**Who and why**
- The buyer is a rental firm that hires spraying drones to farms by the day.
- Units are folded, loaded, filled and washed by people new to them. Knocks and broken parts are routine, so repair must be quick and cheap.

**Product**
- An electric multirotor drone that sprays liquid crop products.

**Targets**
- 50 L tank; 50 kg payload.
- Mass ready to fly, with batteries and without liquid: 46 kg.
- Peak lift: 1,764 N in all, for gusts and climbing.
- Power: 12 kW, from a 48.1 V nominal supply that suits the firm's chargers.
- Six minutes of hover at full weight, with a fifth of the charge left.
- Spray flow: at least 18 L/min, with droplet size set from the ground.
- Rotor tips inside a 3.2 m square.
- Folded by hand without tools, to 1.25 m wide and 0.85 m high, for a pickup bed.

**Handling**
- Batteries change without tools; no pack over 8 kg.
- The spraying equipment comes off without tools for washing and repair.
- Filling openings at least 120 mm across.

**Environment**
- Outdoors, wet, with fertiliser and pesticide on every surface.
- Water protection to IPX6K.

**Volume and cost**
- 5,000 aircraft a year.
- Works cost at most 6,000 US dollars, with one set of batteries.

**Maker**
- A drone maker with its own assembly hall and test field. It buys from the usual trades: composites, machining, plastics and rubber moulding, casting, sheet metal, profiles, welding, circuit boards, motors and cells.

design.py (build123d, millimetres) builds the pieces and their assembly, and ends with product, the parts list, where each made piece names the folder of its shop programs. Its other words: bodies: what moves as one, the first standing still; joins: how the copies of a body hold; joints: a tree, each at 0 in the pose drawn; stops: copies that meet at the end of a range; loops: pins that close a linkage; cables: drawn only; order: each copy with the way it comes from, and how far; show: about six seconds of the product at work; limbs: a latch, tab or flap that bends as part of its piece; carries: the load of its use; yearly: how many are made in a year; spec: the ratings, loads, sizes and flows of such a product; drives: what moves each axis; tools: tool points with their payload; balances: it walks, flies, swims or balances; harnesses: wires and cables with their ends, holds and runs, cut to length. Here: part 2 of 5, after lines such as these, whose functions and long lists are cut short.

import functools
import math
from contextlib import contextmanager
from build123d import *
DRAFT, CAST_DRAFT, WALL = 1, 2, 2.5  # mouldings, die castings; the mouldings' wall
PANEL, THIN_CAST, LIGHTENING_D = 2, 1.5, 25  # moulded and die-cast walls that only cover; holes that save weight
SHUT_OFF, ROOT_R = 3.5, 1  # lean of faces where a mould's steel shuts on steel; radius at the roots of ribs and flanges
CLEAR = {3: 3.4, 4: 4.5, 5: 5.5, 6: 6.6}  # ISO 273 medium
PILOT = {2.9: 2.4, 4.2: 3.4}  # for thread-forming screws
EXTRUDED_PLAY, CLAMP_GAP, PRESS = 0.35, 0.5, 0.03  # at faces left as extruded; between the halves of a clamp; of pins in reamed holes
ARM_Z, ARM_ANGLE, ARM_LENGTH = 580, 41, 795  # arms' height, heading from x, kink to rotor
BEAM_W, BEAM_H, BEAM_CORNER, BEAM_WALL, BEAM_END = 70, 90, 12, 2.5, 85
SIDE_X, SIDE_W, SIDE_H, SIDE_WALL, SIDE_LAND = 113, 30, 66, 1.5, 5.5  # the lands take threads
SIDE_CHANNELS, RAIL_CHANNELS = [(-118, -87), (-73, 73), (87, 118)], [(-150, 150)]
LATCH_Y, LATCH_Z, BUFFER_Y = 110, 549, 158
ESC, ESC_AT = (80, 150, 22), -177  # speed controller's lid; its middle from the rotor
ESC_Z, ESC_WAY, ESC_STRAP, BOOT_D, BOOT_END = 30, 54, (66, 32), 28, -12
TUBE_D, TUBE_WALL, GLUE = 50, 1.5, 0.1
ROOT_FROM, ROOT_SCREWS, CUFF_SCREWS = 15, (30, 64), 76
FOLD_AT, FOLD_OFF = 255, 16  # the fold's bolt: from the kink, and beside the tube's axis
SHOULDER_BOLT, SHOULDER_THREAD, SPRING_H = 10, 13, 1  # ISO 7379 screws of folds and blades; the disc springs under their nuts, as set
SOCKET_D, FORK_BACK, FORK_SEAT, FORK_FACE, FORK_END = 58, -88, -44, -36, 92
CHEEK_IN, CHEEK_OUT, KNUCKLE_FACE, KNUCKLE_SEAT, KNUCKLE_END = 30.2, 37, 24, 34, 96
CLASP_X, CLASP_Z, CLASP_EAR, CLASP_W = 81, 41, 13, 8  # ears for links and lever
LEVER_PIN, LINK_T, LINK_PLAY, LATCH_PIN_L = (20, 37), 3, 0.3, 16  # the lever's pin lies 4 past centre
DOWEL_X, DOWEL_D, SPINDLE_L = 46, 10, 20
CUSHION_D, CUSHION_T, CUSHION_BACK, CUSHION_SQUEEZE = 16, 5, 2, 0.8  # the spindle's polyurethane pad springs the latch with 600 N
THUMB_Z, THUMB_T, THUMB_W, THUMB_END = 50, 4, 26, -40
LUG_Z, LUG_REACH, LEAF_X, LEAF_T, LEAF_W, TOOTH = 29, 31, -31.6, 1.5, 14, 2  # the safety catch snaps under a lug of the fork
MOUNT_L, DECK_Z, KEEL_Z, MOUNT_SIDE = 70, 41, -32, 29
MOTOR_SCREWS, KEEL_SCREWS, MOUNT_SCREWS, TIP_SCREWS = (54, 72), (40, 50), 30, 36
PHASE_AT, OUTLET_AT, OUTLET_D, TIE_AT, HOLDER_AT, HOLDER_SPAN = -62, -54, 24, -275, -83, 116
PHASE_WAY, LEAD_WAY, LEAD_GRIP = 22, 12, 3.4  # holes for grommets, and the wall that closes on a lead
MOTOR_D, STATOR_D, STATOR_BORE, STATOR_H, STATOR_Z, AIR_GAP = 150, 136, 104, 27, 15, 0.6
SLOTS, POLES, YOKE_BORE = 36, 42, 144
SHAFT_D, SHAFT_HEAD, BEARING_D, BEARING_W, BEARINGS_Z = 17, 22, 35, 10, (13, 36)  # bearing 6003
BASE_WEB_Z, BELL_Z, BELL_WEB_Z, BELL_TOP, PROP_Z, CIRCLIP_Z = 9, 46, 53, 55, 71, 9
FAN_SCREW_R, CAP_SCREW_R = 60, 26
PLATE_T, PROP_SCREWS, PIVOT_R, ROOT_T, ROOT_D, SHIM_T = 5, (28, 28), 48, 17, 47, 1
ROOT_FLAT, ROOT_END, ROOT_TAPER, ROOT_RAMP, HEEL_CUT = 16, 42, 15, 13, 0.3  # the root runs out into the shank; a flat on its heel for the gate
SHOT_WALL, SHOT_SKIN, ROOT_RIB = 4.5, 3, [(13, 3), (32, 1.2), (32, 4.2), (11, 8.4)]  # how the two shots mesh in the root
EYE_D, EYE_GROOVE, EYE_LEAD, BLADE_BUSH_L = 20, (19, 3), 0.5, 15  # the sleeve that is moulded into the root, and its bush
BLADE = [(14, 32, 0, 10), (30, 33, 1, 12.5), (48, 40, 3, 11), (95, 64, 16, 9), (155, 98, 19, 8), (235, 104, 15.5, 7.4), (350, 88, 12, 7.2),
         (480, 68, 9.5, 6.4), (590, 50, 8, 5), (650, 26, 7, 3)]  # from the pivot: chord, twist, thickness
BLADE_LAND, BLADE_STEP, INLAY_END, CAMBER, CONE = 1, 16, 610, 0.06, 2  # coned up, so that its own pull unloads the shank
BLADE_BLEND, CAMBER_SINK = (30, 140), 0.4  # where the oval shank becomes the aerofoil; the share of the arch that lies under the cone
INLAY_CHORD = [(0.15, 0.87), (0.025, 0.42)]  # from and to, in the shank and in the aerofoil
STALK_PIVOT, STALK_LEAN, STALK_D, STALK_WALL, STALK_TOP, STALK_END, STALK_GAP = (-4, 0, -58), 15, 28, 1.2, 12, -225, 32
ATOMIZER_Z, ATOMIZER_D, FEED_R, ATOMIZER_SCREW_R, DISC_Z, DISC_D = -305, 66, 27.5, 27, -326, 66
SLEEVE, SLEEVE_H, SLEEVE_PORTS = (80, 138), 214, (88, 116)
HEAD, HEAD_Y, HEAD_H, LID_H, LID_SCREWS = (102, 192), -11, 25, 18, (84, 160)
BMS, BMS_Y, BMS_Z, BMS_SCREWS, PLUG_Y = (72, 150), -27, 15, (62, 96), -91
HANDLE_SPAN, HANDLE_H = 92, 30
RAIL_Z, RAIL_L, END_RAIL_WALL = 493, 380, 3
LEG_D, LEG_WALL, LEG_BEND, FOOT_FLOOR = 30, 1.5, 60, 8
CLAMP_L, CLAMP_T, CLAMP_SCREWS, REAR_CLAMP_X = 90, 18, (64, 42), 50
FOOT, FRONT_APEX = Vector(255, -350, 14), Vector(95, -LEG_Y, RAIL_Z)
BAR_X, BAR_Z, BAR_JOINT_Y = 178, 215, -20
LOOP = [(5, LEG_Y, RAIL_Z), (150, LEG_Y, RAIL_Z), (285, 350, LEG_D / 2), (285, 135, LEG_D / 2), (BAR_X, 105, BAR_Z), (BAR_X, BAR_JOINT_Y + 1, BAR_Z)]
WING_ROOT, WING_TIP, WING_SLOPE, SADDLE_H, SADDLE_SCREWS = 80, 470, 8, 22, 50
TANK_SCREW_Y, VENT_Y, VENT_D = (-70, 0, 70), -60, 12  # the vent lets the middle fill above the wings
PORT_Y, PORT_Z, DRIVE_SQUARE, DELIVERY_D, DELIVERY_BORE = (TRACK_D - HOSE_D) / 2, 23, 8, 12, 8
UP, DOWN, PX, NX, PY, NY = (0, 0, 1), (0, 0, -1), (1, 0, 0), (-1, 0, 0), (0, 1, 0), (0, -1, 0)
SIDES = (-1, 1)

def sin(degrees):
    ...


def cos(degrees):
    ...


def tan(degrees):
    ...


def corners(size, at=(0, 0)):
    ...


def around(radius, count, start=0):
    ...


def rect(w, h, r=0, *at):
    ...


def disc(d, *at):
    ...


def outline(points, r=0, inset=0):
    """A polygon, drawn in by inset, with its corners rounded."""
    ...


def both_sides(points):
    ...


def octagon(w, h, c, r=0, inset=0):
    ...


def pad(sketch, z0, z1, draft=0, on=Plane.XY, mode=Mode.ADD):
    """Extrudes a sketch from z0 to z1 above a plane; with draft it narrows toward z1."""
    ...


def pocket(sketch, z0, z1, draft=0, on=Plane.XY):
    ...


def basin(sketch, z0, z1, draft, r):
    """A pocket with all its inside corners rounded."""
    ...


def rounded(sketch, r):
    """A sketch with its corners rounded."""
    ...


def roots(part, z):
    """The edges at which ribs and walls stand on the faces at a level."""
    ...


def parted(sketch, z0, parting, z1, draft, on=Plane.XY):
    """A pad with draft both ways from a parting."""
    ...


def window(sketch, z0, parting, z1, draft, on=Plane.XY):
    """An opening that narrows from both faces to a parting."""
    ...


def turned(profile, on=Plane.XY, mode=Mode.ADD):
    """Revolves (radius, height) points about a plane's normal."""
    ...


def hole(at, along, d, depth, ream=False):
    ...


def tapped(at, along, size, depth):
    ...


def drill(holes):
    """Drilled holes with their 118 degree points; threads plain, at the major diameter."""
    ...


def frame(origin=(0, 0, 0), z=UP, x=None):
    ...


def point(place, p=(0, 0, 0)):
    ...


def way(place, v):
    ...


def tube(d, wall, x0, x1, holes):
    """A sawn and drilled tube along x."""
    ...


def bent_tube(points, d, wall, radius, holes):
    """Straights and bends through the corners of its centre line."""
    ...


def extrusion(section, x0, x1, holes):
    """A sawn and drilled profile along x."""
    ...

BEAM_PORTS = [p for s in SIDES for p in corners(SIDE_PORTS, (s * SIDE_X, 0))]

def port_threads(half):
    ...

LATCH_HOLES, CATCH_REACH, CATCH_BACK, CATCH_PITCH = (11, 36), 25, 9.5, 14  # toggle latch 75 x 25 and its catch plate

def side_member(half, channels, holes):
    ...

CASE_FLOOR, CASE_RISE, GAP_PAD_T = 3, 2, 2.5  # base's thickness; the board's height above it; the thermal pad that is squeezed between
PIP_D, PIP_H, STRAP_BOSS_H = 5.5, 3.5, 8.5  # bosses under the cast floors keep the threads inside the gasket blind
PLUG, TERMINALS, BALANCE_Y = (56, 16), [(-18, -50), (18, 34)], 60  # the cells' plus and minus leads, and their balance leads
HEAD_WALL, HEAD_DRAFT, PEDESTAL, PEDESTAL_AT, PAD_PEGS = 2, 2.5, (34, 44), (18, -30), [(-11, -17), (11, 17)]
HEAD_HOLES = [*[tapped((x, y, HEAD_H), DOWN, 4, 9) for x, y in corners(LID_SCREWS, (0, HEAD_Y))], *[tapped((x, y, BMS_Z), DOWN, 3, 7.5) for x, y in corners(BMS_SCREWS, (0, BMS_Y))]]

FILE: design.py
def make_battery_head(raw=False):
    """Its pedestal takes 20 W from the pack's switches to the finned sleeve"""
    w, l = PEDESTAL
    with BuildPart() as head:
        pad(rect(*HEAD, 8, (0, HEAD_Y)), HEAD_H, 0, HEAD_DRAFT)
        pocket(rect(HEAD[0] - 2 * THIN_CAST, HEAD[1] - 2 * THIN_CAST, 8 - THIN_CAST, (0, HEAD_Y)), HEAD_H, HEAD_WALL, HEAD_DRAFT)
        pad(disc(10, *corners(LID_SCREWS, (0, HEAD_Y))), HEAD_WALL, HEAD_H, HEAD_DRAFT)
        pad(rect(6, 4.6, 0, *corners((LID_SCREWS[0] + 9.6, LID_SCREWS[1]), (0, HEAD_Y))), HEAD_WALL, HEAD_H - 4, HEAD_DRAFT)  # ribs to the walls
        pad(disc(7.4, *corners(BMS_SCREWS, (0, BMS_Y))), HEAD_WALL, BMS_Z, HEAD_DRAFT)
        pad(rect(w + 2, l + 2, 5, PEDESTAL_AT), HEAD_WALL, BMS_Z - CASE_RISE, 4)
        pad(Pos(*PEDESTAL_AT) * disc(4, *PAD_PEGS), BMS_Z - CASE_RISE, BMS_Z - 0.8, 4)
        pocket(rect(w - 2, l - 2, 3, PEDESTAL_AT), 0, BMS_Z - CASE_RISE - HEAD_WALL, 4)
        for opening in (disc(CLEAR[4] + 0.1, *corners(SLEEVE_PORTS)), rect(PLUG[0] + 0.7, PLUG[1] + 0.7, 1, (0, PLUG_Y)), disc(16, *TERMINALS), rect(40, 14, 3, (0, BALANCE_Y))):
            window(opening, 0, HEAD_WALL / 2, HEAD_WALL, HEAD_DRAFT)
        if not raw:
            drill(HEAD_HOLES)
    return head.part


INSULATOR_T = 0.5


def cell_insulator_blank():
    """Between the cells' tabs and the metal head"""
    return rect(SLEEVE[0] - 1, SLEEVE[1] - 1, 2) - disc(10.5, *TERMINALS) - rect(39, 12, 3, (0, BALANCE_Y))


def make_cell_insulator():
    with BuildPart() as sheet:
        pad(cell_insulator_blank(), 0, INSULATOR_T)
    return sheet.part


def bms_thermal_pad_blank():
    return rect(*PEDESTAL, 4) - disc(3.6, *PAD_PEGS)


def make_bms_thermal_pad():
    with BuildPart() as gap_pad:
        pad(bms_thermal_pad_blank(), 0, GAP_PAD_T)
    return gap_pad.part


BUTTON_AT, BUTTON_D, BUTTON_L = (22, 72), 12, 14  # on the lid: power button, whose lamp shows the charge


def make_battery_lid():
    screws, grip = corners(LID_SCREWS), [(0, s * HANDLE_SPAN / 2) for s in SIDES]
    with BuildPart() as room:
        pad(rect(HEAD[0] - 2 * WALL, HEAD[1] - 2 * WALL, 8 - WALL), 0, LID_H - WALL, DRAFT)
        pocket(disc(15, *screws), LID_H - WALL, 0, DRAFT)
        fillet([edge for edge in room.edges(Select.NEW) if edge.bounding_box().size.Z > WALL], 1.5)
        fillet(room.faces().sort_by(Axis.Z)[-1].edges(), WALL / 2)
    with BuildPart() as lid:
        pad(rect(*HEAD, 8), 0, LID_H, DRAFT)
        fillet(lid.edges().group_by(Axis.Z)[-1], 1.5)
        add(room.part, mode=Mode.SUBTRACT)
        basin(disc(10, *screws), LID_H, WALL, DRAFT, 0.8)  # screw wells
        pocket(disc(CLEAR[4], *screws), WALL, 0)
        pocket(disc(CLEAR[4], *grip) + disc(BUTTON_D, BUTTON_AT), LID_H, LID_H - WALL)
    return lid.part


# ---------------------------------------------------------------- arms: x outward along the tube
ROOT_INSERT_HOLES = [*[tapped((x, 0, s * (BEAM_H / 2 - BEAM_WALL - EXTRUDED_PLAY / 2)), (0, 0, -s), 5, 13) for x in ROOT_SCREWS for s in SIDES],
                     *[tapped((BEAM_END, 0, s * CUFF_SCREWS / 2), NX, 4, 8) for s in SIDES]]


def root_section():
    w, h = BEAM_W - 2 * BEAM_WALL - EXTRUDED_PLAY, BEAM_H - 2 * BEAM_WALL - EXTRUDED_PLAY
    with BuildSketch() as section:
        Circle(TUBE_D / 2 + 2.5)
        RectangleRounded(8, h - 2, 1)
        RectangleRounded(w, 6, 1)
        add(rect(40, 3, 1, *[(0, s * (h / 2 - 1.5)) for s in SIDES]))
        Circle((TUBE_D + EXTRUDED_PLAY) / 2, mode=Mode.SUBTRACT)
    return section.sketch


def make_root_insert():
    return extrusion(root_section(), ROOT_FROM, BEAM_END, ROOT_INSERT_HOLES)


CUFF_L, CUFF_RIM = 26, 7


def make_root_cuff():
    r = TUBE_D / 2 + 0.2
    with BuildPart() as cuff:
        pad(octagon(BEAM_W, BEAM_H, BEAM_CORNER, 4), 0, WALL, DRAFT)
        pad(octagon(BEAM_W - 3, BEAM_H - 1, BEAM_CORNER, 4), WALL, CUFF_RIM, DRAFT)
        pad(rect(BEAM_W - 0.4, 2, 0.6, *[(0, 14 * k) for k in range(-2, 3)]), WALL, CUFF_RIM - 0.5, DRAFT)  # ribs round the rim
        pocket(octagon(BEAM_W - 3, BEAM_H - 1, BEAM_CORNER, 2, 2), CUFF_RIM, WALL, DRAFT)
        turned([(0, 0), (33, 0), (32.5, 9), (r + 3, 17), (r + 2.2, CUFF_L), (0, CUFF_L)])
        turned([(0, 0), (30.5, 0), (30.1, 8), (r + 0.6, 16), (r, CUFF_L), (0, CUFF_L)], mode=Mode.SUBTRACT)
        pocket(disc(CLEAR[4], (0, CUFF_SCREWS / 2), (0, -CUFF_SCREWS / 2)), WALL, 0)
    return cuff.part


FORK_LOCK, KNUCKLE_LOCK = -66, 56  # locking screws through the bonded sockets
INNER_TUBE = (ROOT_FROM, FOLD_AT + FORK_SEAT)
OUTER_TUBE = (FOLD_AT + KNUCKLE_SEAT - ARM_LENGTH, MOUNT_L / 2)  # from the rotor
INNER_TUBE_HOLES = [hole((FOLD_AT + FORK_LOCK, -TUBE_D / 2, 0), PY, 4.2, 3)]
OUTER_TUBE_HOLES = [
    *[hole((FOLD_AT + KNUCKLE_LOCK - ARM_LENGTH, s * TUBE_D / 2, 0), (0, -s, 0), 4.2, 3) for s in SIDES],
    *[hole((x, y, 0), (0, -y / abs(y), 0), CLEAR[5], 3) for x, y in corners((MOUNT_SCREWS, TUBE_D))],
    *[hole((x, 0, TUBE_D / 2), DOWN, d, 8) for x, d in ((ESC_AT - ESC_WAY, BOOT_D), (ESC_AT + ESC_WAY, BOOT_D), (PHASE_AT, PHASE_WAY))],
    *[{**hole((TIE_AT, -TUBE_D / 2 * cos(14), s * TUBE_D / 2 * sin(14)), (0, cos(14), -s * sin(14)), 6.2, 3), "countersink": 7} for s in SIDES],  # the harness is drawn through a tie looped in these, which is pulled tight from outside
    hole((ESC_AT, 0, TUBE_D / 2), DOWN, 6.2, 3)]
REAR_TUBE_HOLES = [*OUTER_TUBE_HOLES, hole((OUTLET_AT, TUBE_D / 2, 0), NY, OUTLET_D, 8), hole((OUTLET_AT, -TUBE_D / 2, 0), PY, LEAD_WAY, 4)]  # hose; atomizer's lead


def make_inner_arm_tube():
    return tube(TUBE_D, TUBE_WALL, *INNER_TUBE, INNER_TUBE_HOLES)


def make_front_arm_tube():
    return tube(TUBE_D, TUBE_WALL, *OUTER_TUBE, OUTER_TUBE_HOLES)


def make_rear_arm_tube():
    return tube(TUBE_D, TUBE_WALL, *OUTER_TUBE, REAR_TUBE_HOLES)


# The hinge's origin lies on the tube's axis beside its bolt; it folds toward +y.
BUSH_D, CHEEK_ROOT, CHEEK_END, CHEEK_CORNER, CHEEK_PAD = 12, -12, 37, 6.5, 22
TROUGH_PLAY, HINGE_BOLT_L = 0.5, 2 * CHEEK_OUT + SPRING_H
FORK_HOLES = [hole((0, FOLD_OFF, CHEEK_OUT), DOWN, SHOULDER_BOLT, 2 * CHEEK_OUT + 2, ream=True),
              *[hole((CLASP_X + CLASP_W / 2, 0, s * CLASP_Z), NX, 5.2, CLASP_W + 1) for s in SIDES],
              tapped((FORK_LOCK, -SOCKET_D / 2, 0), PY, 4, 6)]


def cheek_room(stock=0):
    return rect(CHEEK_END - FORK_FACE - 2 * stock, 2 * (CHEEK_IN - stock), CHEEK_CORNER, ((CHEEK_END + FORK_FACE) / 2, 0))


def trough(grow=0):
    """The knuckle beds in its bottom, and is free at its lips."""
    return disc(SOCKET_D + TROUGH_PLAY + grow, (TROUGH_PLAY / 2, 0))


def fork_hollow():
    with BuildPart() as hollow:
        pad(cheek_room(0.3), -SOCKET_D / 2, SOCKET_D / 2 + 0.5, 1.3, Plane.XZ)
        pad(outline([(40, -35), (40, 35), (-10, 35), (-32, 13), (-32, -13), (-10, -35)]), -50, 50, on=Plane.YZ, mode=Mode.INTERSECT)
    return hollow.part


def clasp_collar():
    """A rib round the trough, with an ear and a lug at each end."""
    half, reach = CLASP_W / 2, CLASP_Z - 4.7
    lean = reach * tan(1.5)
    with BuildPart() as collar:
        pad(disc(CLASP_EAR, *[(0, s * CLASP_Z) for s in SIDES]) + rect(CLASP_EAR / 2, 2 * CLASP_Z, 0, (-CLASP_EAR / 4, 0)) + (disc(2 * reach) & rect(80, 80, 0, (-40, 0))), -CLASP_W, CLASP_W, on=Plane.YZ)
        for s in SIDES:
            pad(outline([(-14, s * (LUG_Z - 0.5)), (-LUG_REACH, s * LUG_Z), (-LUG_REACH, s * (LUG_Z + 2.5)), (1 - LUG_REACH, s * (LUG_Z + 3.5)), (-14, s * (LUG_Z + 4))]), -CLASP_W, CLASP_W, on=Plane.YZ)
        pad(outline(both_sides([(half - lean, -reach - 1), (half, 0), (half - lean, reach + 1)])), -60, 60, mode=Mode.INTERSECT)
    return Pos(CLASP_X, 0, 0) * collar.part


def make_hinge_fork(raw=False):
    r, seat = SOCKET_D / 2, (TUBE_D + GLUE) / 2
    with BuildPart() as fork:
        parted(rect(CHEEK_END - FORK_FACE + 10, 71, 8, ((CHEEK_END + FORK_FACE - 1) / 2, 0)), -r, 0, r + 4, 1, Plane.XZ)
        pad(outline([(40, -40), (40, 40), (-10, 40), (-36, 14), (-36, -14), (-10, -40)]), -50, 50, on=Plane.YZ, mode=Mode.INTERSECT)
        pad(rect(CHEEK_PAD, 2 * CHEEK_OUT + 1.6, 2), 0, -r, 1, Plane.XZ)  # pads under the bolt's head and nut
        turned([(0, FORK_BACK), (r - 1, FORK_BACK), (r, FORK_BACK + 1), (r, FORK_FACE - 6), (r - 0.5, FORK_FACE - 1), (0, FORK_FACE - 1)], Plane.YZ)
        turned([(0, CHEEK_END), (r + 3.6, CHEEK_END), (r + 3.6, FORK_END - 0.1), (0, FORK_END + 1)], Plane.YZ)  # trough
        pocket(outline([(CHEEK_END - 5, 0), (12, r), (12, 50), (120, 50), (120, 0)]), -50, 50)
        add(clasp_collar())
        add(fork_hollow(), mode=Mode.SUBTRACT)
        pocket(trough(), CHEEK_END - 9, 120, on=Plane.YZ)
        turned([(0, FORK_BACK), (seat - 0.3, FORK_BACK), (seat - 1.5, FORK_SEAT - 0.4), (22.4, FORK_SEAT - 0.4), (22, FORK_FACE + 4), (0, FORK_FACE + 4)], Plane.YZ, Mode.SUBTRACT)
        if not raw:
            pocket(disc(2 * seat), FORK_BACK, FORK_SEAT, on=Plane.YZ)
            pocket(cheek_room(), -r, -CHEEK_ROOT, on=Plane.XZ)
            pocket(rect(2 * CHEEK_PAD, 10, 0, *[(0, s * (CHEEK_OUT + 5)) for s in SIDES]), -r, 1, on=Plane.XZ)
            drill(FORK_HOLES)
    return fork.part


KNUCKLE_EAR = 8.8
KNUCKLE_HOLES = [hole((0, FOLD_OFF, SOCKET_D / 2), DOWN, BUSH_D, SOCKET_D + 2, ream=True), tapped((KNUCKLE_LOCK, SOCKET_D / 2, 0), NY, 4, 6)]


def knuckle_gap(reach):
    gap = SOCKET_D / 2 - KNUCKLE_EAR
    wide = gap + reach * tan(CAST_DRAFT)
    return outline([(KNUCKLE_FACE, -gap), (KNUCKLE_FACE, gap), (KNUCKLE_FACE - reach, wide), (KNUCKLE_FACE - reach, -wide)])


def make_hinge_knuckle(raw=False):
    r, seat = SOCKET_D / 2, (TUBE_D + GLUE) / 2
    with BuildSketch() as plan:
        add(outline([(-12, FOLD_OFF + 12), (-12, FOLD_OFF - 19), (KNUCKLE_FACE - 2, -10), (KNUCKLE_FACE + 6, -10), (KNUCKLE_FACE + 6, FOLD_OFF + 12)]))
        fillet(plan.vertices().group_by(Axis.X)[0], 10)
    with BuildPart() as knuckle:
        parted(plan.sketch, -r, 0, r, 1)
        pocket(knuckle_gap(40), -40, 40, on=Plane.XZ)  # the cables pass between the ears
        for s in SIDES:  # the bushes' seats are cored
            pocket(disc(BUSH_D - 0.6, (0, FOLD_OFF)), s * r, s * (r - KNUCKLE_EAR), 3.5)
        turned([(0, KNUCKLE_FACE), (r - 2, KNUCKLE_FACE), (r - 0.5, KNUCKLE_FACE + 1.5), (r - 0.5, KNUCKLE_SEAT), (r, KNUCKLE_SEAT + 4), (r, KNUCKLE_END - 1), (r - 1, KNUCKLE_END), (0, KNUCKLE_END)], Plane.YZ)
        turned([(0, KNUCKLE_FACE), (20.5, KNUCKLE_FACE), (22.5, KNUCKLE_SEAT + 0.4), (seat - 1.7, KNUCKLE_SEAT + 0.4), (seat - 0.3, KNUCKLE_END), (0, KNUCKLE_END)], Plane.YZ, Mode.SUBTRACT)
        if not raw:
            pocket(disc(2 * seat), KNUCKLE_SEAT, KNUCKLE_END, on=Plane.YZ)
            drill(KNUCKLE_HOLES)
    return knuckle.part


# Links and lever are drawn across the arm: x toward the fold, y up.
LINK_PINS, LINK_GIVE = [(0, -CLASP_Z), LEVER_PIN], 0.3  # degrees that the links swing in, against the pad, as the lever passes centre
LINK_HOLES = [hole((x, y, LINK_T), DOWN, d - PRESS, LINK_T + 2, ream=True) for (x, y), d in zip([*LINK_PINS, (DOWEL_X, 0)], (5, 5, DOWEL_D))]


def link_blank():
    with BuildSketch() as blank:
        add(outline([(-7, -CLASP_Z - 7), (10, -CLASP_Z - 7), (DOWEL_X + 9, -12), (DOWEL_X + 9, 10), (LEVER_PIN[0] + 6.5, LEVER_PIN[1] + 7), (13, LEVER_PIN[1] + 7), (13, 10), (6, -20), (6, -33), (-7, -34)], 5))
        Circle(SOCKET_D / 2 + 1.5, mode=Mode.SUBTRACT)
        RectangleRounded(2 * (DOWEL_X - 9), CUSHION_D + 3, 3, mode=Mode.SUBTRACT)
    return blank.sketch


def make_latch_link():
    with BuildPart() as link:
        pad(link_blank(), 0, LINK_T)
        drill(LINK_HOLES)
    return link.part


CATCH_SCREWS, LEAF_ROOT = (-19, -26), THUMB_Z - WALL - 3.5
LEVER_HOLES = [hole((*LEVER_PIN, CLASP_W / 2), DOWN, 5.1, CLASP_W + 1), *[tapped((x, THUMB_Z, 0), PY, 3, THUMB_T + 1.5) for x in CATCH_SCREWS]]
CATCH_HOLES = [hole((x, THUMB_Z, 0), NY, CLEAR[3], WALL + 0.5) for x in CATCH_SCREWS]


def make_latch_lever(raw=False):
    hook, roof, (x, y), top = -CLASP_EAR / 2 - 0.02, CLASP_Z + CLASP_EAR / 2, LEVER_PIN, THUMB_Z + THUMB_T - 1
    body = [(x - 5.5, y - 6), (x + 6, y - 6), (x + 6, y + 7), (x - 4, top), (-13.5, top), (-13.5, y - 0.5), (hook, y - 0.5), (hook, roof), (8, roof), (x - 5.5, y + 3)]
    with BuildPart() as lever:
        parted(outline(body, 1.5), -CLASP_W / 2, 0, CLASP_W / 2, 2.5)
        parted(rect(x - 5 - THUMB_END, THUMB_T, 1.2, ((x - 5 + THUMB_END) / 2, THUMB_Z + THUMB_T / 2)), -THUMB_W / 2, 0, THUMB_W / 2, CAST_DRAFT)
        if not raw:
            drill(LEVER_HOLES)
    return lever.part


def make_safety_catch(raw=False):
    """Its leaf hangs from the lever; a finger draws the tab outward, and then lifts the lever."""
    back, foot, tip, tooth = LEAF_X - LEAF_T, THUMB_Z - WALL, TOOTH - LUG_REACH, LUG_Z - 0.3
    leaf = [(-14.5, foot), (-14.5, THUMB_Z), (back, THUMB_Z), (back, tooth - 5.5), (back - 5, tooth - 10.5), (back - 3.9, tooth - 11.6), (LEAF_X, tooth - 6.2), (tip, tooth - 1.2), (tip, tooth),
            (LEAF_X, tooth), (LEAF_X, foot - 1), (LEAF_X + 1, foot)]
    with BuildPart() as catch:
        parted(outline(leaf), -LEAF_W / 2, 0, LEAF_W / 2, 0.5)
        if not raw:
            drill(CATCH_HOLES)
    return catch.part


# At the arm's tip the origin lies on the rotor's axis.
DECK_T, DECK_HOLE_X = 4, 15  # the holes lighten the deck, and let air to the motor
MOUNT_HOLES = [*[hole((x, y, DECK_Z), DOWN, CLEAR[6], 5) for x, y in corners(MOTOR_SCREWS)],
               *[hole((x, y, 0), (0, -y / abs(y), 0), CLEAR[5], 6) for x, y in corners((MOUNT_SCREWS, 2 * MOUNT_SIDE))],
               *[tapped((x, y, KEEL_Z), UP, 4, 5.5) for x, y in corners(KEEL_SCREWS)],
               *[hole((s * DECK_HOLE_X, 0, DECK_Z), DOWN, LIGHTENING_D, DECK_T + 0.5) for s in SIDES]]


def mount_section():
    with BuildSketch() as section:
        Circle(TUBE_D / 2 + 2.5)
        add(rect(MOTOR_SCREWS[1] + 14, DECK_T, 1, (0, DECK_Z - DECK_T / 2)))
        add(rect(KEEL_SCREWS[1] + 9, DECK_T, 1, (0, KEEL_Z + DECK_T / 2)))
        add(rect(2.5, DECK_Z + 6, 0.8, *[(s * (MOUNT_SIDE - 1.25), DECK_Z / 2 - 5) for s in SIDES]))
        Rectangle(2 * MOUNT_SIDE - 2, 14)
        add(rect(14, 6, 0, (0, KEEL_Z + 5)))
        Circle((TUBE_D + EXTRUDED_PLAY) / 2, mode=Mode.SUBTRACT)
    return section.sketch


def make_motor_mount():
    return extrusion(mount_section(), -MOUNT_L / 2, MOUNT_L / 2, MOUNT_HOLES)


INSERT_D, INSERT_FROM = TUBE_D - 2 * TUBE_WALL - EXTRUDED_PLAY, -22
INSERT_HOLES = [*[tapped((x, y, 0), (0, -y / abs(y), 0), 5, 10) for x, y in corners((MOUNT_SCREWS, INSERT_D))],
                *[tapped((MOUNT_L / 2, 0, s * TIP_SCREWS / 2), NX, 4, 10) for s in SIDES]]


def insert_section():
    with BuildSketch() as section:
        Circle(INSERT_D / 2)
        Circle(INSERT_D / 2 - 1.5, mode=Mode.SUBTRACT)
        add(rect(7, 8, 2, *[(s * (INSERT_D / 2 - 4.2), 0) for s in SIDES]))
        add(rect(7, 8, 2, *[(0, s * (TIP_SCREWS / 2 + 0.6)) for s in SIDES]))
        add(disc(3.3, *[(0, s * TIP_SCREWS / 2) for s in SIDES]), mode=Mode.SUBTRACT)
    return section.sketch


def make_tube_insert():
    return extrusion(insert_section(), INSERT_FROM, MOUNT_L / 2, INSERT_HOLES)


TIP_L = 38


def tip_plan(inset):
    return outline(both_sides([(22, -72), (32, -25), (32, 30)]), 12 - inset, inset)


def make_tip_cover():
    screws = [(0, s * TIP_SCREWS / 2) for s in SIDES]
    with BuildPart() as well:
        pad(disc(13), TIP_L - PANEL, 0, DRAFT)
        pad(disc(15.4), TIP_L - PANEL, TIP_L - PANEL / 2)
        fillet(roots(well.part, TIP_L - PANEL), ROOT_R)
    with BuildPart() as cap:
        pad(tip_plan(0), 0, TIP_L, 4)
        fillet(cap.edges().group_by(Axis.Z)[-1], 2.5)
        basin(tip_plan(PANEL), 0, TIP_L - PANEL, 4, PANEL / 2)
        add([Pos(*at) * well.part for at in screws])
        basin(disc(10, *screws), TIP_L, 2, DRAFT, ROOT_R / 2)
        pocket(disc(CLEAR[4], *screws), 2, 0)
    return cap.part


SKID_HOLES = [hole((s * KEEL_SCREWS[1] / 2, KEEL_Z - 4, 0), PY, CLEAR[4], 5) for s in SIDES]


def make_tip_skid(raw=False):
    """The pointed guard under a front motor, drawn across the arm."""
    loop = both_sides([(6, -98), (18, -60), (18, KEEL_Z)])
    with BuildPart() as skid:
        parted(outline(loop, 5), -6, 0, 6, 0.5)
        parted(rect(KEEL_SCREWS[1] + 10, 4, 1, (0, KEEL_Z - 2)), -6, 0, 6, 0.5)
        window(outline(loop, 1.5, 4), -6, 0, 6, 0.5)
        if not raw:
            drill(SKID_HOLES)
    return skid.part


HOLDER_W = 14


def make_rear_arm_holder():
    """Bonded round a rear arm; folded by 122 degrees, it snaps its jaws over the fully folded front arm."""
    far = (HOLDER_SPAN, 0)
    with BuildPart() as holder:
        parted(disc(TUBE_D + 7) + disc(TUBE_D + 9, far), -HOLDER_W / 2, 0, HOLDER_W / 2, 0.5)
        parted(rect(HOLDER_SPAN, 3, 0, *[(HOLDER_SPAN / 2, s * 7) for s in SIDES]), -HOLDER_W / 2, 0, HOLDER_W / 2, 0.5)
        pad(rect(HOLDER_SPAN, 14, 0, (HOLDER_SPAN / 2, 0)), -1.2, 1.2)
        window(disc(TUBE_D + 0.2, (0, 0), far), -HOLDER_W / 2, 0, HOLDER_W / 2, 0.5)
        window(outline([far, (HOLDER_SPAN + 28, -45), (HOLDER_SPAN + 45, 0), (HOLDER_SPAN + 28, 45)]), -HOLDER_W / 2, 0, HOLDER_W / 2, 0.5)
    return holder.part


def make_front_arm_holder():
    upper, lower = [(25, 5), (60, -10), (92, -12)], [(8, -24), (62, -50), (105, -62)]
    with BuildPart() as holder:
        parted(disc(TUBE_D + 7), -HOLDER_W / 2, 0, HOLDER_W / 2, 0.5)
        for start, end in (*zip(upper, upper[1:]), *zip(lower, lower[1:]), (upper[1], lower[1])):
            rib = Vector(end) - Vector(start)
            parted(rect(rib.length + 1.6, 3, 1, (rib.length / 2, 0)), -HOLDER_W / 2, 0, HOLDER_W / 2, 0.5, Plane(start, rib, UP))
        pad(outline([*upper[:2], *lower[1::-1]]), -1.2, 1.2)
        window(disc(TUBE_D + 0.2), -HOLDER_W / 2, 0, HOLDER_W / 2, 0.5)
    return holder.part


STRAP_L, STRAP_TOP = 44, ESC_Z - STRAP_BOSS_H
TAPE_T, TAPE_SQUEEZED = 3, 2.2  # foam tape in the strap keeps the ESC on its saddles
STRAP_HOLES = [hole((x, y, STRAP_TOP), DOWN, CLEAR[4], 3) for y, x in corners(ESC_STRAP)]


def strap_section():
    top, low = STRAP_TOP, -TAPE_SQUEEZED
    with BuildSketch() as section:
        add(disc(TUBE_D + 3.6, (0, low)) + rect(TUBE_D + 3.6, top - low, 0, (0, (top + low) / 2)) + rect(ESC_STRAP[0] + 10, 2, 0.6, (0, top - 1)))
        add(disc(TUBE_D, (0, low)) + rect(TUBE_D, 2 * top, 0, (0, top + low)), mode=Mode.SUBTRACT)
    return section.sketch


def make_esc_strap():
    return extrusion(strap_section(), -STRAP_L / 2, STRAP_L / 2, STRAP_HOLES)


# ---------------------------------------------------------------- rotor motor
STATOR_SEAT, SPIGOT_D, SPIGOT_L, BELL_BORE = STATOR_BORE - 0.05, YOKE_BORE - 0.05, 3, SHAFT_D - 0.04  # two bonded seats; a press fit
BEARING_SEAT = BEARING_D - 0.02  # N7
STOCK, GATE_LAND = 0.4, 24  # left on cast faces that are turned; a flat on the rim for the gate

TOWER_Z, TOWER_TOP, RING_TOP, SHOULDER_D = 6, BEARINGS_Z[1] + BEARING_W, STATOR_Z + STATOR_H, 31
BASE_HOLES = [*[tapped((x, y, 0), UP, 6, 14) for x, y in corners(MOTOR_SCREWS)], *[tapped((0, s * CAP_SCREW_R, TOWER_Z), UP, 3, 7) for s in SIDES]]


def make_motor_base(raw=False):
    seat, bore, web = STATOR_BORE / 2, BEARING_D / 2, BASE_WEB_Z
    low, high = BEARINGS_Z[0] + BEARING_W, BEARINGS_Z[1]
    spoke = math.degrees(math.atan2(MOTOR_SCREWS[1], MOTOR_SCREWS[0]))
    with BuildPart() as base:
        turned([(seat - 2, 0), (seat + 1, 0), (seat + 1.6, web - 1), (MOTOR_D / 2 - 3, web - 1), (MOTOR_D / 2 - 2.7, web - 4), (MOTOR_D / 2 - 1, web - 4), (MOTOR_D / 2 - 0.7, web),
                (MOTOR_D / 2 - 0.8, web + 1), (seat + 2.6, web + 1), (seat + 2.2, STATOR_Z + STOCK), (seat + 0.9, STATOR_Z + STOCK), (seat + STOCK, RING_TOP), (seat - 1.6, RING_TOP), (seat - 2.6, web)])
        parted(rect(1.6, GATE_LAND, 0, (MOTOR_D / 2 - 1.3, 0)), web - 1.6, web, web + 0.8, DRAFT)
        parted(disc(BEARING_D + 7), TOWER_Z, web, TOWER_TOP, 1.6)
        for angle in (0, 180, spoke, -spoke, 180 - spoke, 180 + spoke):
            parted(Rot(0, 0, angle) * rect(32, 3.2, 0, (35, 0)), TOWER_Z, web, 28, CAST_DRAFT)
        for x, y in corners(MOTOR_SCREWS):  # bosses, cored for the tapping drill
            parted(Pos(x, y) * Rot(0, 0, math.degrees(math.atan2(y, x))) * (disc(10.5) + rect(7, 10.5, 0, (3.5, 0))), 0, web, 19.5, 3)
            pocket(disc(4.7, (x, y)), 0, 16, 2.5)
        parted(rect(6, 10, 2.5, *[(0, s * (CAP_SCREW_R - 2)) for s in SIDES]), TOWER_Z, web, 12, 3)
        for k in range(12):  # vents; the phase wires leave by one of them
            window(Rot(0, 0, 30 * k) * outline([(55, -11.5), (70.6, -14), (70.6, 14), (55, 11.5)], 3), web - 1, web, web + 1, 3)
        turned([(0, TOWER_Z), (bore - 0.3, TOWER_Z), (bore - 1, low - STOCK), (SHOULDER_D / 2 + 0.3, low - STOCK), (SHOULDER_D / 2, (low + high) / 2), (SHOULDER_D / 2 + 0.3, high + STOCK),
                (bore - 0.8, high + STOCK), (bore - 0.3, TOWER_TOP), (0, TOWER_TOP)], mode=Mode.SUBTRACT)
        if not raw:
            pocket(disc(BEARING_SEAT), TOWER_Z, low)
            pocket(disc(BEARING_SEAT), high, TOWER_TOP)
            pocket(disc(STATOR_D) - disc(STATOR_SEAT), STATOR_Z, TOWER_TOP)
            for z, inward in ((TOWER_Z, 1), (TOWER_TOP, -1)):  # lead-ins
                turned([(0, z), (bore + 0.5, z), (bore, z + inward * 0.5), (0, z + inward * 0.5)], mode=Mode.SUBTRACT)
            drill(BASE_HOLES)
    return base.part


HUB_Z = TOWER_TOP + 0.1
BELL_HOLES = [*[tapped((x, y, PROP_Z), DOWN, 5, 13) for x, y in corners(PROP_SCREWS)], *[tapped((x, y, BELL_TOP), DOWN, 3, 5) for x, y in around(FAN_SCREW_R, 3, 90)]]


def make_motor_bell(raw=False):
    spigot, rim, web, bore = YOKE_BORE / 2, MOTOR_D / 2, BELL_WEB_Z, SHAFT_D / 2
    with BuildPart() as bell:
        turned([(0, HUB_Z - STOCK), (11.2, HUB_Z - STOCK), (12, web - 1.5), (spigot - 3, web - 1.5), (spigot - 2.4, BELL_Z - SPIGOT_L), (spigot + STOCK, BELL_Z - SPIGOT_L), (spigot + 0.6, BELL_Z - STOCK),
                (rim - 0.3, BELL_Z - STOCK), (rim, web), (rim - 2, BELL_TOP), (13, BELL_TOP), (12.4, PROP_Z), (0, PROP_Z)])
        parted(rect(2, GATE_LAND, 0, (rim - 0.9, 0)), web - 1.6, web, web + 0.4, DRAFT)
        pad(disc(10, *corners(PROP_SCREWS)), BELL_TOP, PROP_Z, CAST_DRAFT)
        for angle in (45, 135):
            pad(Rot(0, 0, angle) * rect(36, 4), BELL_TOP, PROP_Z - 1, 3)
        for k in range(6):
            window(Rot(0, 0, 60 * k) * outline([(27, -9), (60, -28), (67, 0), (60, 28), (27, 9)], 5), web - 1.5, web, BELL_TOP, 4)
        window(disc(SHAFT_D - 0.5), HUB_Z - STOCK, (HUB_Z + PROP_Z) / 2, PROP_Z, 3)
        if not raw:
            pocket(disc(MOTOR_D + 2) - disc(SPIGOT_D), BELL_Z - 4, BELL_Z)
            turned([(0, HUB_Z - 1), (14, HUB_Z - 1), (14, HUB_Z), (bore + 0.4, HUB_Z), (BELL_BORE / 2, HUB_Z + 0.4), (BELL_BORE / 2, PROP_Z), (0, PROP_Z)], mode=Mode.SUBTRACT)
            drill(BELL_HOLES)
    return bell.part


SHAFT_END, SHAFT_TOP, GROOVE_D, GROOVE_W = 6.5, PROP_Z + 4, 16.2, 1.1  # groove to DIN 471
SHAFT_BORE, SHAFT_BORE_L = 11, 62  # blind, so that no water runs down it


def make_motor_shaft():
    """Its head bears on the bell and centres the propeller's lower plate."""
    r, head = SHAFT_D / 2, SHAFT_HEAD / 2
    with BuildPart() as shaft:
        turned([(0, SHAFT_END), (r - 0.5, SHAFT_END), (r, SHAFT_END + 0.5), (r, PROP_Z), (head, PROP_Z), (head, SHAFT_TOP), (0, SHAFT_TOP)])
        pocket(disc(SHAFT_HEAD) - disc(GROOVE_D), CIRCLIP_Z, CIRCLIP_Z + GROOVE_W)
        drill([hole((0, 0, SHAFT_END), UP, SHAFT_BORE, SHAFT_BORE_L)])
    return shaft.part


SLEEVE_BORE, SLEEVE_D, SLEEVE_L = SHAFT_D + 0.2, 23, BEARINGS_Z[0] - CIRCLIP_Z - 1


def sleeve_blank():
    return disc(SLEEVE_D) - disc(SLEEVE_BORE)


def make_shaft_sleeve():
    with BuildPart() as sleeve:
        pad(sleeve_blank(), 0, SLEEVE_L)
    return sleeve.part


def make_bearing_cover():
    with BuildPart() as cap:
        pad(disc(BEARING_D + 7), 0, 2, DRAFT)
        pad(rect(10, 2 * CAP_SCREW_R + 10, 4.5), 0, 2, DRAFT)
        pocket(disc(CLEAR[3], (0, CAP_SCREW_R), (0, -CAP_SCREW_R)), 2, 0)
    return cap.part


FAN_H, FAN_T = 8, 1.6


def make_cooling_cover():
    """Its vanes throw air outward, and so draw it up through the stator."""
    screws = around(FAN_SCREW_R, 3, 90)
    with BuildPart() as fan:
        pad(disc(MOTOR_D), FAN_H - FAN_T, FAN_H, 10)
        for k in range(12):
            pad(Rot(0, 0, 30 * k) * rect(32, 1.4, 0, (56, 0)), FAN_H - FAN_T, 0.2, DRAFT)
        pad(disc(7, *screws), FAN_H - FAN_T, 0, DRAFT)
        fillet(roots(fan.part, FAN_H - FAN_T), FAN_T / 2)
        pocket(disc(52), FAN_H, 0)
        pocket(disc(CLEAR[3] + 0.2, *screws), 0, FAN_H, 0.5)
    return fan.part


# ---------------------------------------------------------------- propeller
BLADE_BOLT_L = 2 * PLATE_T + ROOT_T + 2 * SHIM_T + SPRING_H
PLATE_HOLES = [hole((s * PIVOT_R, 0, PLATE_T), DOWN, SHOULDER_BOLT, PLATE_T + 2, ream=True) for s in SIDES]


def plate_blank():
    end = PIVOT_R + 16
    return outline(both_sides([(20, -24), (end, -14), (end, 14), (20, 24)]), 10) - disc(SHAFT_HEAD + 0.2) - disc(CLEAR[5], *corners(PROP_SCREWS))


def make_propeller_plate():
    with BuildPart() as plate:
        pad(plate_blank(), 0, PLATE_T)
        drill(PLATE_HOLES)
    return plate.part


def lifting_share(station):
    return min(max(station[0] - BLADE_BLEND[0], 0) / (BLADE_BLEND[1] - BLADE_BLEND[0]), 1)


def aerofoil(station, hand, side, span=(0, 1), count=10):
    """Points over a span of the chord, from the leading toward the trailing edge: side 1 the upper skin, -1 the lower, 0 midway."""
    x, chord, twist, thick = station
    lifting, rise = lifting_share(station), max(x - BLADE[1][0], 0) * tan(CONE)
    points = []
    for k in range(count + 1):
        u = span[0] + (span[1] - span[0]) * (1 - cos(180 * k / count)) / 2
        full = lifting * 4.8 * math.sqrt(u) * (1 - u) ** 4 + (1 - lifting) * 2 * math.sqrt(u * (1 - u))  # a deep nose against flutter, and a light tail
        ahead = chord * (0.5 - 0.12 * lifting - u)
        camber = CAMBER * lifting * chord * (4 * u * (1 - u) - CAMBER_SINK)
        points.append(Vector(x, hand * ahead * cos(twist), rise + ahead * sin(twist) + camber + side * (BLADE_LAND + (thick - BLADE_LAND) * full) / 2))
    return points


def blade_skin(station, hand, side):
    points = aerofoil(station, hand, side)
    return Edge.make_spline(points, parameters=[(p.Y - points[0].Y) / (points[-1].Y - points[0].Y) for p in points])


def blade_section(station, hand):
    lower, upper = (blade_skin(station, hand, side) for side in SIDES)
    return Face(Wire([upper, Edge.make_line(upper @ 1, lower @ 1), lower, Edge.make_line(lower @ 0, upper @ 0)]))


def blade_stations():
    """The table's rows, with rows on a cubic between them."""
    rows = []
    for k, (a, b) in enumerate(zip(BLADE, BLADE[1:])):
        before, after, span = BLADE[max(k - 1, 0)], BLADE[min(k + 2, len(BLADE) - 1)], b[0] - a[0]
        steps = math.ceil(span / BLADE_STEP) if k else 1
        for t in [step / steps for step in range(steps)]:
            rows.append([p + (q - p) * t * t * (3 - 2 * t) + span * t * (1 - t) * ((1 - t) * (q - o) / (b[0] - before[0]) - t * (r - p) / (after[0] - a[0]))
                         for o, p, q, r in zip(before, a, b, after)])
    return [*rows, BLADE[-1]]


def blade_root_plan(inset):
    """A drop: round about the pivot, with straight flanks toward the shank."""
    r = ROOT_D / 2 - inset
    flank = [(r * sin(ROOT_TAPER), r * cos(ROOT_TAPER)), (ROOT_END, (r - ROOT_END * sin(ROOT_TAPER)) / cos(ROOT_TAPER))]
    with BuildSketch() as plan:
        with BuildLine():
            rim = Polyline(*[(x, -y) for x, y in flank], *reversed(flank))
            ThreePointArc(rim @ 1, (-r, 0), rim @ 0)
        make_face()
        add(rect(2 * HEEL_CUT, 2 * r, 0, (-r, 0)), mode=Mode.SUBTRACT)
    return plan.sketch


def root_ramp(side, under=0):
    """What lies beyond the slope from the root's flat face, or from a level under it, down to the shank."""
    z, run = ROOT_T / 2 - under, ROOT_END + 1 - ROOT_FLAT
    slope = [(ROOT_FLAT - run, side * (z + run * tan(ROOT_RAMP))), (ROOT_FLAT + run, side * (z - run * tan(ROOT_RAMP))), (ROOT_FLAT + run, side * ROOT_T)]
    pocket(outline(slope), -ROOT_D, ROOT_D, on=Plane.XZ)


def blade_root():
    with BuildPart() as root:
        parted(blade_root_plan(0), -ROOT_T / 2, -BLADE_LAND / 2, ROOT_T / 2, SHUT_OFF)
        for s in SIDES:
            root_ramp(s)
    return root.part


def make_blade_sleeve():
    """It spreads the bolt's load over the nylon, which holds it by the groove."""
    r, bore, end, waist, half = EYE_D / 2, BUSH_D / 2, ROOT_T / 2, EYE_GROOVE[0] / 2, EYE_GROOVE[1] / 2
    upper = [(waist, half), (r, half), (r, end), (bore + EYE_LEAD, end), (bore, end - EYE_LEAD)]
    with BuildPart() as sleeve:
        turned([*upper, *[(x, -z) for x, z in reversed(upper)]])
    return sleeve.part


def inlay_stations():
    return [station for station in blade_stations() if station[0] < INLAY_END]


def inlay_strap():
    """The inlay's loop round the sleeve, and two ribs between its legs."""
    low, top = -ROOT_T / 2 - 1, ROOT_T / 2 - SHOT_SKIN
    with BuildPart() as strap:
        pad(blade_root_plan(SHOT_WALL - ROOT_T * tan(DRAFT) / 2), low, top, DRAFT)
        pocket(blade_root_plan(2 * SHOT_WALL), top, low, DRAFT)
        for s in SIDES:
            pad(outline([(x, s * y) for x, y in ROOT_RIB], ROOT_R), low, top, DRAFT)
        root_ramp(1, SHOT_SKIN)
    return strap.part


def inlay_room(hand):
    """The strap, the lower half of the shank and of the deep nose, and the air below them."""
    sections = []
    for station in inlay_stations()[1:]:
        lifting = lifting_share(station)
        top = aerofoil(station, hand, 0, [a + (b - a) * lifting for a, b in zip(*INLAY_CHORD)], 4)
        sections.append(Face(Wire.make_polygon([*top, top[-1] + (0, -(0.6 + 7 * lifting) * hand, -14), top[0] + (0, 0.6 * hand, -14)])))
    with BuildPart() as room:
        loft(sections, ruled=True)
        add(inlay_strap())
    return room.part


def blade_inlay(hand):
    """The first of the blade's two shots, which together make a solid section too deep for one; both run round the sleeve."""
    with BuildPart() as part:
        loft([blade_section(station, hand) for station in inlay_stations()], ruled=True)
        add(blade_root())
        add(inlay_room(hand), mode=Mode.INTERSECT)
    return part.part


def blade(hand):
    """It lies along x from its pivot; hand 1 turns anticlockwise, seen from above."""
    with BuildPart() as part:
        loft([blade_section(station, hand) for station in blade_stations()], ruled=True)
        add(blade_root())
        add(inlay_room(hand), mode=Mode.SUBTRACT)
        add(make_blade_sleeve(), mode=Mode.SUBTRACT)
        pocket(disc(EYE_GROOVE[0] - 1), -ROOT_T, ROOT_T)
    return part.part


def make_blade_ccw():
    return blade(1)


def make_blade_cw():
    return blade(-1)


# ---------------------------------------------------------------- stalk and atomizer
STALK_MOUNT_L, STALK_CHEEK, STOP_D, STALK_SPRING = 64, 3, 8, 0.8
STALK_STOP = point(Pos(*STALK_PIVOT) * Rot(0, -STALK_LEAN, 0), ((STALK_D + STOP_D) / 2, 0, -30))
STALK_MOUNT_HOLES = [*[hole((x, y, KEEL_Z), DOWN, CLEAR[4], 4) for x, y in corners(KEEL_SCREWS)],
                     hole((STALK_PIVOT[0], STALK_GAP / 2 + STALK_CHEEK, STALK_PIVOT[2]), NY, 6.2, STALK_GAP + 8),
                     hole((STALK_STOP.X, STALK_GAP / 2 + STALK_CHEEK, STALK_STOP.Z), NY, STOP_D - PRESS, STALK_GAP + 8, ream=True)]


def stalk_mount_section():
    return rect(KEEL_SCREWS[1] + 9, 3, 1, (0, KEEL_Z - 1.5)) + rect(STALK_CHEEK, 58, 1, *[(s * (STALK_GAP + STALK_CHEEK) / 2, KEEL_Z - 30) for s in SIDES])


def make_stalk_mount():
    return extrusion(stalk_mount_section(), -STALK_MOUNT_L / 2, STALK_MOUNT_L / 2, STALK_MOUNT_HOLES)


def make_stalk_friction_pad():
    with BuildPart() as saddle:
        pad(disc(16), STALK_GAP / 2, 10, DRAFT)
        pocket(disc(STALK_D), -10, 10, on=Plane.YZ)
        pocket(disc(6.4), 10, STALK_GAP / 2, DRAFT)
    return saddle.part


# The stalk's tube lies along x, downward from the pivot.
STALK_LEAD_AT, STALK_BOLT_AT = 168, -STALK_END - 14
STALK_HOLES = [hole((0, STALK_D / 2, 0), NY, 6.2, STALK_D + 1), hole((STALK_LEAD_AT, -STALK_D / 2, 0), PY, LEAD_WAY, 5), hole((STALK_BOLT_AT, 0, STALK_D / 2), DOWN, 4.2, STALK_D + 1)]


def make_spray_stalk():
    return tube(STALK_D, STALK_WALL, -STALK_TOP, -STALK_END, STALK_HOLES)


# The atomizer's origin is the face between its housing and its plate; the feed lies toward +y.
HOUSING_H, HOUSING_SOCKET = STALK_END - ATOMIZER_Z, 28
ATOMIZER_SCREWS, ATOMIZER_MOTOR_SCREWS = around(ATOMIZER_SCREW_R, 3, 30), [(-9.5, 0), (9.5, 0)]
HOUSING_HOLES = [hole((17, 0, HOUSING_H + 14), NX, 4.2, 36)]
FUNNEL_H, FUNNEL_LIP, FUNNEL_MOUTH = 10, 3, 32  # the mouth drains 14 L/min


def make_atomizer_housing(raw=False):
    r, top = STALK_D / 2 + 0.05, HOUSING_H + HOUSING_SOCKET
    with BuildPart() as housing:
        turned([(0, 0), (ATOMIZER_D / 2, 0), (ATOMIZER_D / 2 - 0.1, WALL), (21, WALL), (20, HOUSING_H - 12), (17.2, HOUSING_H), (16.8, top), (0, top)])
        fillet(roots(housing.part, WALL), ROOT_R)
        turned([(0, 0), (18.6, 0), (17.6, HOUSING_H - 13), (15, HOUSING_H - WALL), (11, HOUSING_H - WALL), (11, HOUSING_H), (r, HOUSING_H), (r + 0.25, top), (0, top)], mode=Mode.SUBTRACT)
        fillet(roots(housing.part, HOUSING_H - WALL), ROOT_R)
        pocket(disc(CLEAR[3], *ATOMIZER_SCREWS), WALL, 0)
        pocket(rect(10, 16, 4, (0, FEED_R + 3.4)), WALL, 0)
        if not raw:
            drill(HOUSING_HOLES)
    return housing.part


BARB_TOP, BARB_L = 26, 6


def hose_tail(bore, at, z0, z1):
    """A barbed tail for a hose of that bore; the clamp goes behind the barb."""
    r = bore / 2
    turned([(0, z0), (r + 0.25, z0), (r + 0.25, z1 - BARB_L - 0.5), (r + 0.75, z1 - BARB_L), (r - 0.1, z1), (0, z1)], Plane((*at, 0)))


def make_atomizer_plate():
    with BuildPart() as plate:
        pad(disc(ATOMIZER_D), 0, -WALL, DRAFT)
        hose_tail(DELIVERY_BORE, (0, FEED_R), 0, BARB_TOP)
        pocket(disc(6, (0, FEED_R)), -WALL, BARB_TOP, 0.5)
        pocket(disc(CLEAR[3], *ATOMIZER_SCREWS, *ATOMIZER_MOTOR_SCREWS) + disc(6), -WALL, 0)
    return plate.part


def make_atomizer_funnel():
    """It leads the liquid inward, to fall on the disc round its hub."""
    r, mouth = ATOMIZER_D / 2, FUNNEL_MOUTH / 2
    with BuildPart() as funnel:
        turned([(r - 2, 0), (r, 0), (r - 0.3, 2 - FUNNEL_H), (mouth + 2, -FUNNEL_H), (mouth + 1.8, -FUNNEL_H - FUNNEL_LIP), (mouth, -FUNNEL_H - FUNNEL_LIP), (mouth + 0.2, 2 - FUNNEL_H), (r - 2.2, 4 - FUNNEL_H)])
        fillet([funnel.edges().filter_by(GeomType.CIRCLE).sort_by_distance(at)[0] for at in ((r - 2.2, 0, 4 - FUNNEL_H), (mouth + 2, 0, -FUNNEL_H))], ROOT_R)
        parted(disc(6.2, *ATOMIZER_SCREWS), -0.4 - FUNNEL_H, 2.6 - FUNNEL_H, 0, DRAFT)
        pocket(disc(PILOT[2.9], *ATOMIZER_SCREWS), 0, 1.2 - FUNNEL_H, 0.5)
    return funnel.part


DISC_T, DISC_HUB_H, DISC_RIBS, SPINDLE_D, SPINDLE_FLAT = 2, 11, 24, 5, 2


def spindle_end(play=0):
    return disc(SPINDLE_D + play) - rect(4, 8, 0, (SPINDLE_FLAT + play / 2 + 2, 0))


def make_atomizer_disc():
    with BuildPart() as spinner:
        turned([(0, 0), (DISC_D / 2 - 0.2, 0), (DISC_D / 2, DISC_T), (4.5, DISC_T), (4.3, DISC_HUB_H), (0, DISC_HUB_H)])
        for k in range(DISC_RIBS):
            start = FUNNEL_MOUTH / 2 + (3.5 if k % 2 else 8)
            pad(Rot(0, 0, 360 * k / DISC_RIBS) * rect(DISC_D / 2 - 0.5 - start, 1.2, 0, ((DISC_D / 2 - 0.5 + start) / 2, 0)), DISC_T, 5.5, DRAFT)
        pocket(spindle_end(0.2), DISC_HUB_H, DISC_T, 0.5)
        pocket(disc(CLEAR[3]), 0, DISC_T)
    return spinner.part


# ---------------------------------------------------------------- spray module: frame and legs
CATCH_Z = LATCH_Z - CATCH_REACH
RAIL_HOLES = [
    *port_threads(RAIL_L / 2),
    *[tapped((s * LATCH_Y + j * CATCH_PITCH / 2, -SIDE_W / 2, CATCH_Z - CATCH_BACK - RAIL_Z), PY, 4, 7) for s in SIDES for j in SIDES],
    *[tapped((s * BUFFER_Y, 0, SIDE_H / 2), DOWN, 5, 11) for s in SIDES],
    *[hole((x, 0, -SIDE_H / 2), UP, 6, 8) for x in TANK_SCREW_Y],
    *[hole((x, 0, SIDE_H / 2), DOWN, 9, 8) for x in TANK_SCREW_Y]]  # for the driver


def make_module_rail():
    return side_member(RAIL_L / 2, RAIL_CHANNELS, RAIL_HOLES)


END_RAIL_L = 2 * SIDE_X + SIDE_W


def end_rail_section():
    return rect(16, SIDE_H + 4.4, 1, (END_RAIL_WALL - 8, 0)) - rect(20, SIDE_H + 0.4, 0, (-10, 0))


def end_rail_holes(clamps):
    return [*[hole((x, END_RAIL_WALL, z), NY, CLEAR[5], 4) for x, z in [*BEAM_PORTS, *[p for middle in clamps for p in corners(CLAMP_SCREWS, (middle, 0))]]],
            *[hole((middle + s * 15, END_RAIL_WALL, 0), NY, LIGHTENING_D, 4) for middle in clamps for s in SIDES]]  # behind the clamps


FRONT_RAIL_HOLES, REAR_RAIL_HOLES = end_rail_holes([0]), end_rail_holes([-REAR_CLAMP_X, REAR_CLAMP_X])


def make_front_rail():
    return extrusion(end_rail_section(), -END_RAIL_L / 2, END_RAIL_L / 2, FRONT_RAIL_HOLES)


def make_rear_rail():
    return extrusion(end_rail_section(), -END_RAIL_L / 2, END_RAIL_L / 2, REAR_RAIL_HOLES)


BUFFER_H, BUFFER_POST = ARM_Z - RAIL_Z - SIDE_H + 3, 20  # 65 Shore A; each latch squeezes 3 out of it with 200 N


def make_module_buffer():
    with BuildPart() as buffer:
        pad(disc(24), 0, BUFFER_H, 3)
        pocket(disc(9.8), 0, BUFFER_H, 0.5)
    return buffer.part


CLAMP_H = 54


def make_leg_clamp():
    """One of two like halves; the tube lies along x at z = 0 on its ribs."""
    with BuildPart() as half:
        pad(rect(CLAMP_L, CLAMP_H, 5), CLAMP_GAP, CLAMP_T, DRAFT)
        ribs = rect(WALL, CLAMP_H, 0, *[(x, 0) for x in (-CLAMP_SCREWS[0] / 2, -11, 11, CLAMP_SCREWS[0] / 2)])
        basin(rounded(rect(CLAMP_L - 6, CLAMP_H - 6) - ribs - disc(10, *corners(CLAMP_SCREWS)), 1.8), CLAMP_GAP, CLAMP_T - WALL, DRAFT, WALL / 2)
        pocket(disc(LEG_D), -CLAMP_L, CLAMP_L, on=Plane.YZ)
        pocket(disc(CLEAR[5] + 0.3, *corners(CLAMP_SCREWS)), CLAMP_GAP, CLAMP_T, 0.5)
    return half.part


def mirrored(v, side):
    return Vector(side * v[0], v[1], v[2]) if isinstance(v, tuple) else Vector(side * v.X, v.Y, v.Z)


LEG_UP = (FRONT_APEX - FOOT).normalized()
LEG_END = FOOT + LEG_UP * FOOT_FLOOR
HOOP = [tuple(mirrored(p, s)) for p, s in ((LEG_END, -1), (FRONT_APEX, -1), (FRONT_APEX, 1), (LEG_END, 1))]
TEE_AT = FOOT + LEG_UP * ((FOOT.X - BAR_X) / -LEG_UP.X)
TEE_STEM = Vector(0, LEG_UP.Z, -LEG_UP.Y).normalized()  # square to the leg, along the crossbar
TEE_HALF, TEE_L, TEE_BOLT = 30, 62, 42
BAR_BEND = TEE_AT + TEE_STEM * ((BAR_Z - TEE_AT.Z) / TEE_STEM.Z)
CROSSBAR = [(0, BAR_JOINT_Y - 1, BAR_Z), (0, BAR_BEND.Y, BAR_Z), (0, *tuple(TEE_AT + TEE_STEM * (LEG_D / 2 + 2))[1:])]
SADDLE_L, SADDLE_BOLT = 70, 20


def tee_place(side):
    return frame(mirrored(TEE_AT, side), mirrored(LEG_UP, side).cross(TEE_STEM), mirrored(LEG_UP, side))


def saddle_place(side):
    return Pos(side * BAR_X, BAR_JOINT_Y, BAR_Z) * Rot(0, -side * WING_SLOPE, 0) * Rot(0, 0, 90)


def cross_hole(place, p, along, shift=0):
    """Through both walls of a leg tube."""
    return hole(point(place, p) - way(place, along) * LEG_D / 2 - Vector(shift, 0, 0), way(place, along), 4.2, LEG_D + 1)


HOOP_HOLES = [cross_hole(tee_place(s), (0, 0, 0), DOWN) for s in SIDES]


def loop_points(side):
    return [tuple(mirrored(p, side)) for p in LOOP]


def loop_holes(side):
    return [cross_hole(saddle_place(side), (SADDLE_BOLT, 0, 0), PY)]


def crossbar_holes(side):
    return [cross_hole(saddle_place(side), (-SADDLE_BOLT, 0, 0), PY, side * BAR_X), cross_hole(tee_place(side), (0, TEE_BOLT, 0), DOWN, side * BAR_X)]


def make_front_legs():
    return bent_tube(HOOP, LEG_D, LEG_WALL, LEG_BEND, HOOP_HOLES)


def make_left_leg_loop():
    return bent_tube(loop_points(1), LEG_D, LEG_WALL, LEG_BEND, loop_holes(1))


def make_right_leg_loop():
    return bent_tube(loop_points(-1), LEG_D, LEG_WALL, LEG_BEND, loop_holes(-1))


def make_left_crossbar():
    return bent_tube(CROSSBAR, LEG_D, LEG_WALL, LEG_BEND, crossbar_holes(1))


def make_right_crossbar():
    return bent_tube(CROSSBAR, LEG_D, LEG_WALL, LEG_BEND, crossbar_holes(-1))


TEE_T, TEE_GAP = LEG_D / 2 + 3.5, 0.3


def tee_tubes():
    """The leg along x and the crossbar along y."""
    with BuildPart() as tubes:
        pad(disc(LEG_D + 0.04), -TEE_L, TEE_L, on=Plane.YZ)
        pad(disc(LEG_D), 0, -2 * TEE_L, on=Plane.XZ)
    return tubes.part


def make_tee_half():
    with BuildPart() as half:
        pad(outline([(-TEE_HALF, -19), (TEE_HALF, -19), (TEE_HALF, 19), (19, 19), (19, TEE_L), (-19, TEE_L), (-19, 19), (-TEE_HALF, 19)], 0.8), TEE_GAP, TEE_T, DRAFT)
        with BuildPart(mode=Mode.INTERSECT):
            pad(disc(LEG_D + 6.4), -TEE_L, TEE_L, on=Plane.YZ)
            pad(disc(LEG_D + 6), 0, -2 * TEE_L, on=Plane.XZ)
        pad(disc(11, (0, 0), (0, TEE_BOLT)), LEG_D / 2, TEE_T, DRAFT)
        add(tee_tubes(), mode=Mode.SUBTRACT)
        pocket(disc(CLEAR[4], (0, 0), (0, TEE_BOLT)), TEE_T, 10, DRAFT)
    return half.part


FOOT_L, FOOT_SOCKET = 96, 62
FOOT_BAR = Plane((0, 0, 0), PY, (math.sqrt(1 - LEG_UP.X ** 2), 0, LEG_UP.X))  # level once the leg, here along z, leans as fitted


def make_foot():
    r = FOOT.Z
    with BuildPart() as foot:
        turned([(0, -FOOT_L / 2 - 2), (r - 4, -FOOT_L / 2), (r, 5 - FOOT_L / 2), (r, FOOT_L / 2 - 5), (r - 4, FOOT_L / 2), (0, FOOT_L / 2 + 2)], FOOT_BAR)
        turned([(0, -4), (11, -4), (19.5, 7), (19, FOOT_SOCKET - 3), (17, FOOT_SOCKET), (0, FOOT_SOCKET)])
        pocket(disc(LEG_D + GLUE), FOOT_FLOOR, FOOT_SOCKET)
    return foot.part


SADDLE_HOLES = [*[hole((0, s * SADDLE_SCREWS / 2, SADDLE_H), DOWN, 6, 4) for s in SIDES], *[hole((s * SADDLE_BOLT, -18, 0), PY, 4.2, 37) for s in SIDES]]


def saddle_section():
    with BuildSketch() as section:
        Circle(LEG_D / 2 + 2.2)
        RectangleRounded(36, 10, 1)
        add(rect(SADDLE_SCREWS + 14, 3, 1, (0, SADDLE_H - 1.5)) + rect(5, 8, 0, (0, SADDLE_H - 5)))
        Circle((LEG_D + EXTRUDED_PLAY) / 2, mode=Mode.SUBTRACT)
    return section.sketch


def make_lower_tank_mount():
    return extrusion(saddle_section(), -SADDLE_L / 2, SADDLE_L / 2, SADDLE_HOLES)


# ---------------------------------------------------------------- tank
# Knurled inserts M5 are pressed hot into closed sockets of the wall
NUT_HEAD, NUT_D, NUT_TIGHT, NUT_L, NUT_NOSE, NUT_THREAD = 1, 10, 0.1, 12, 3, 10
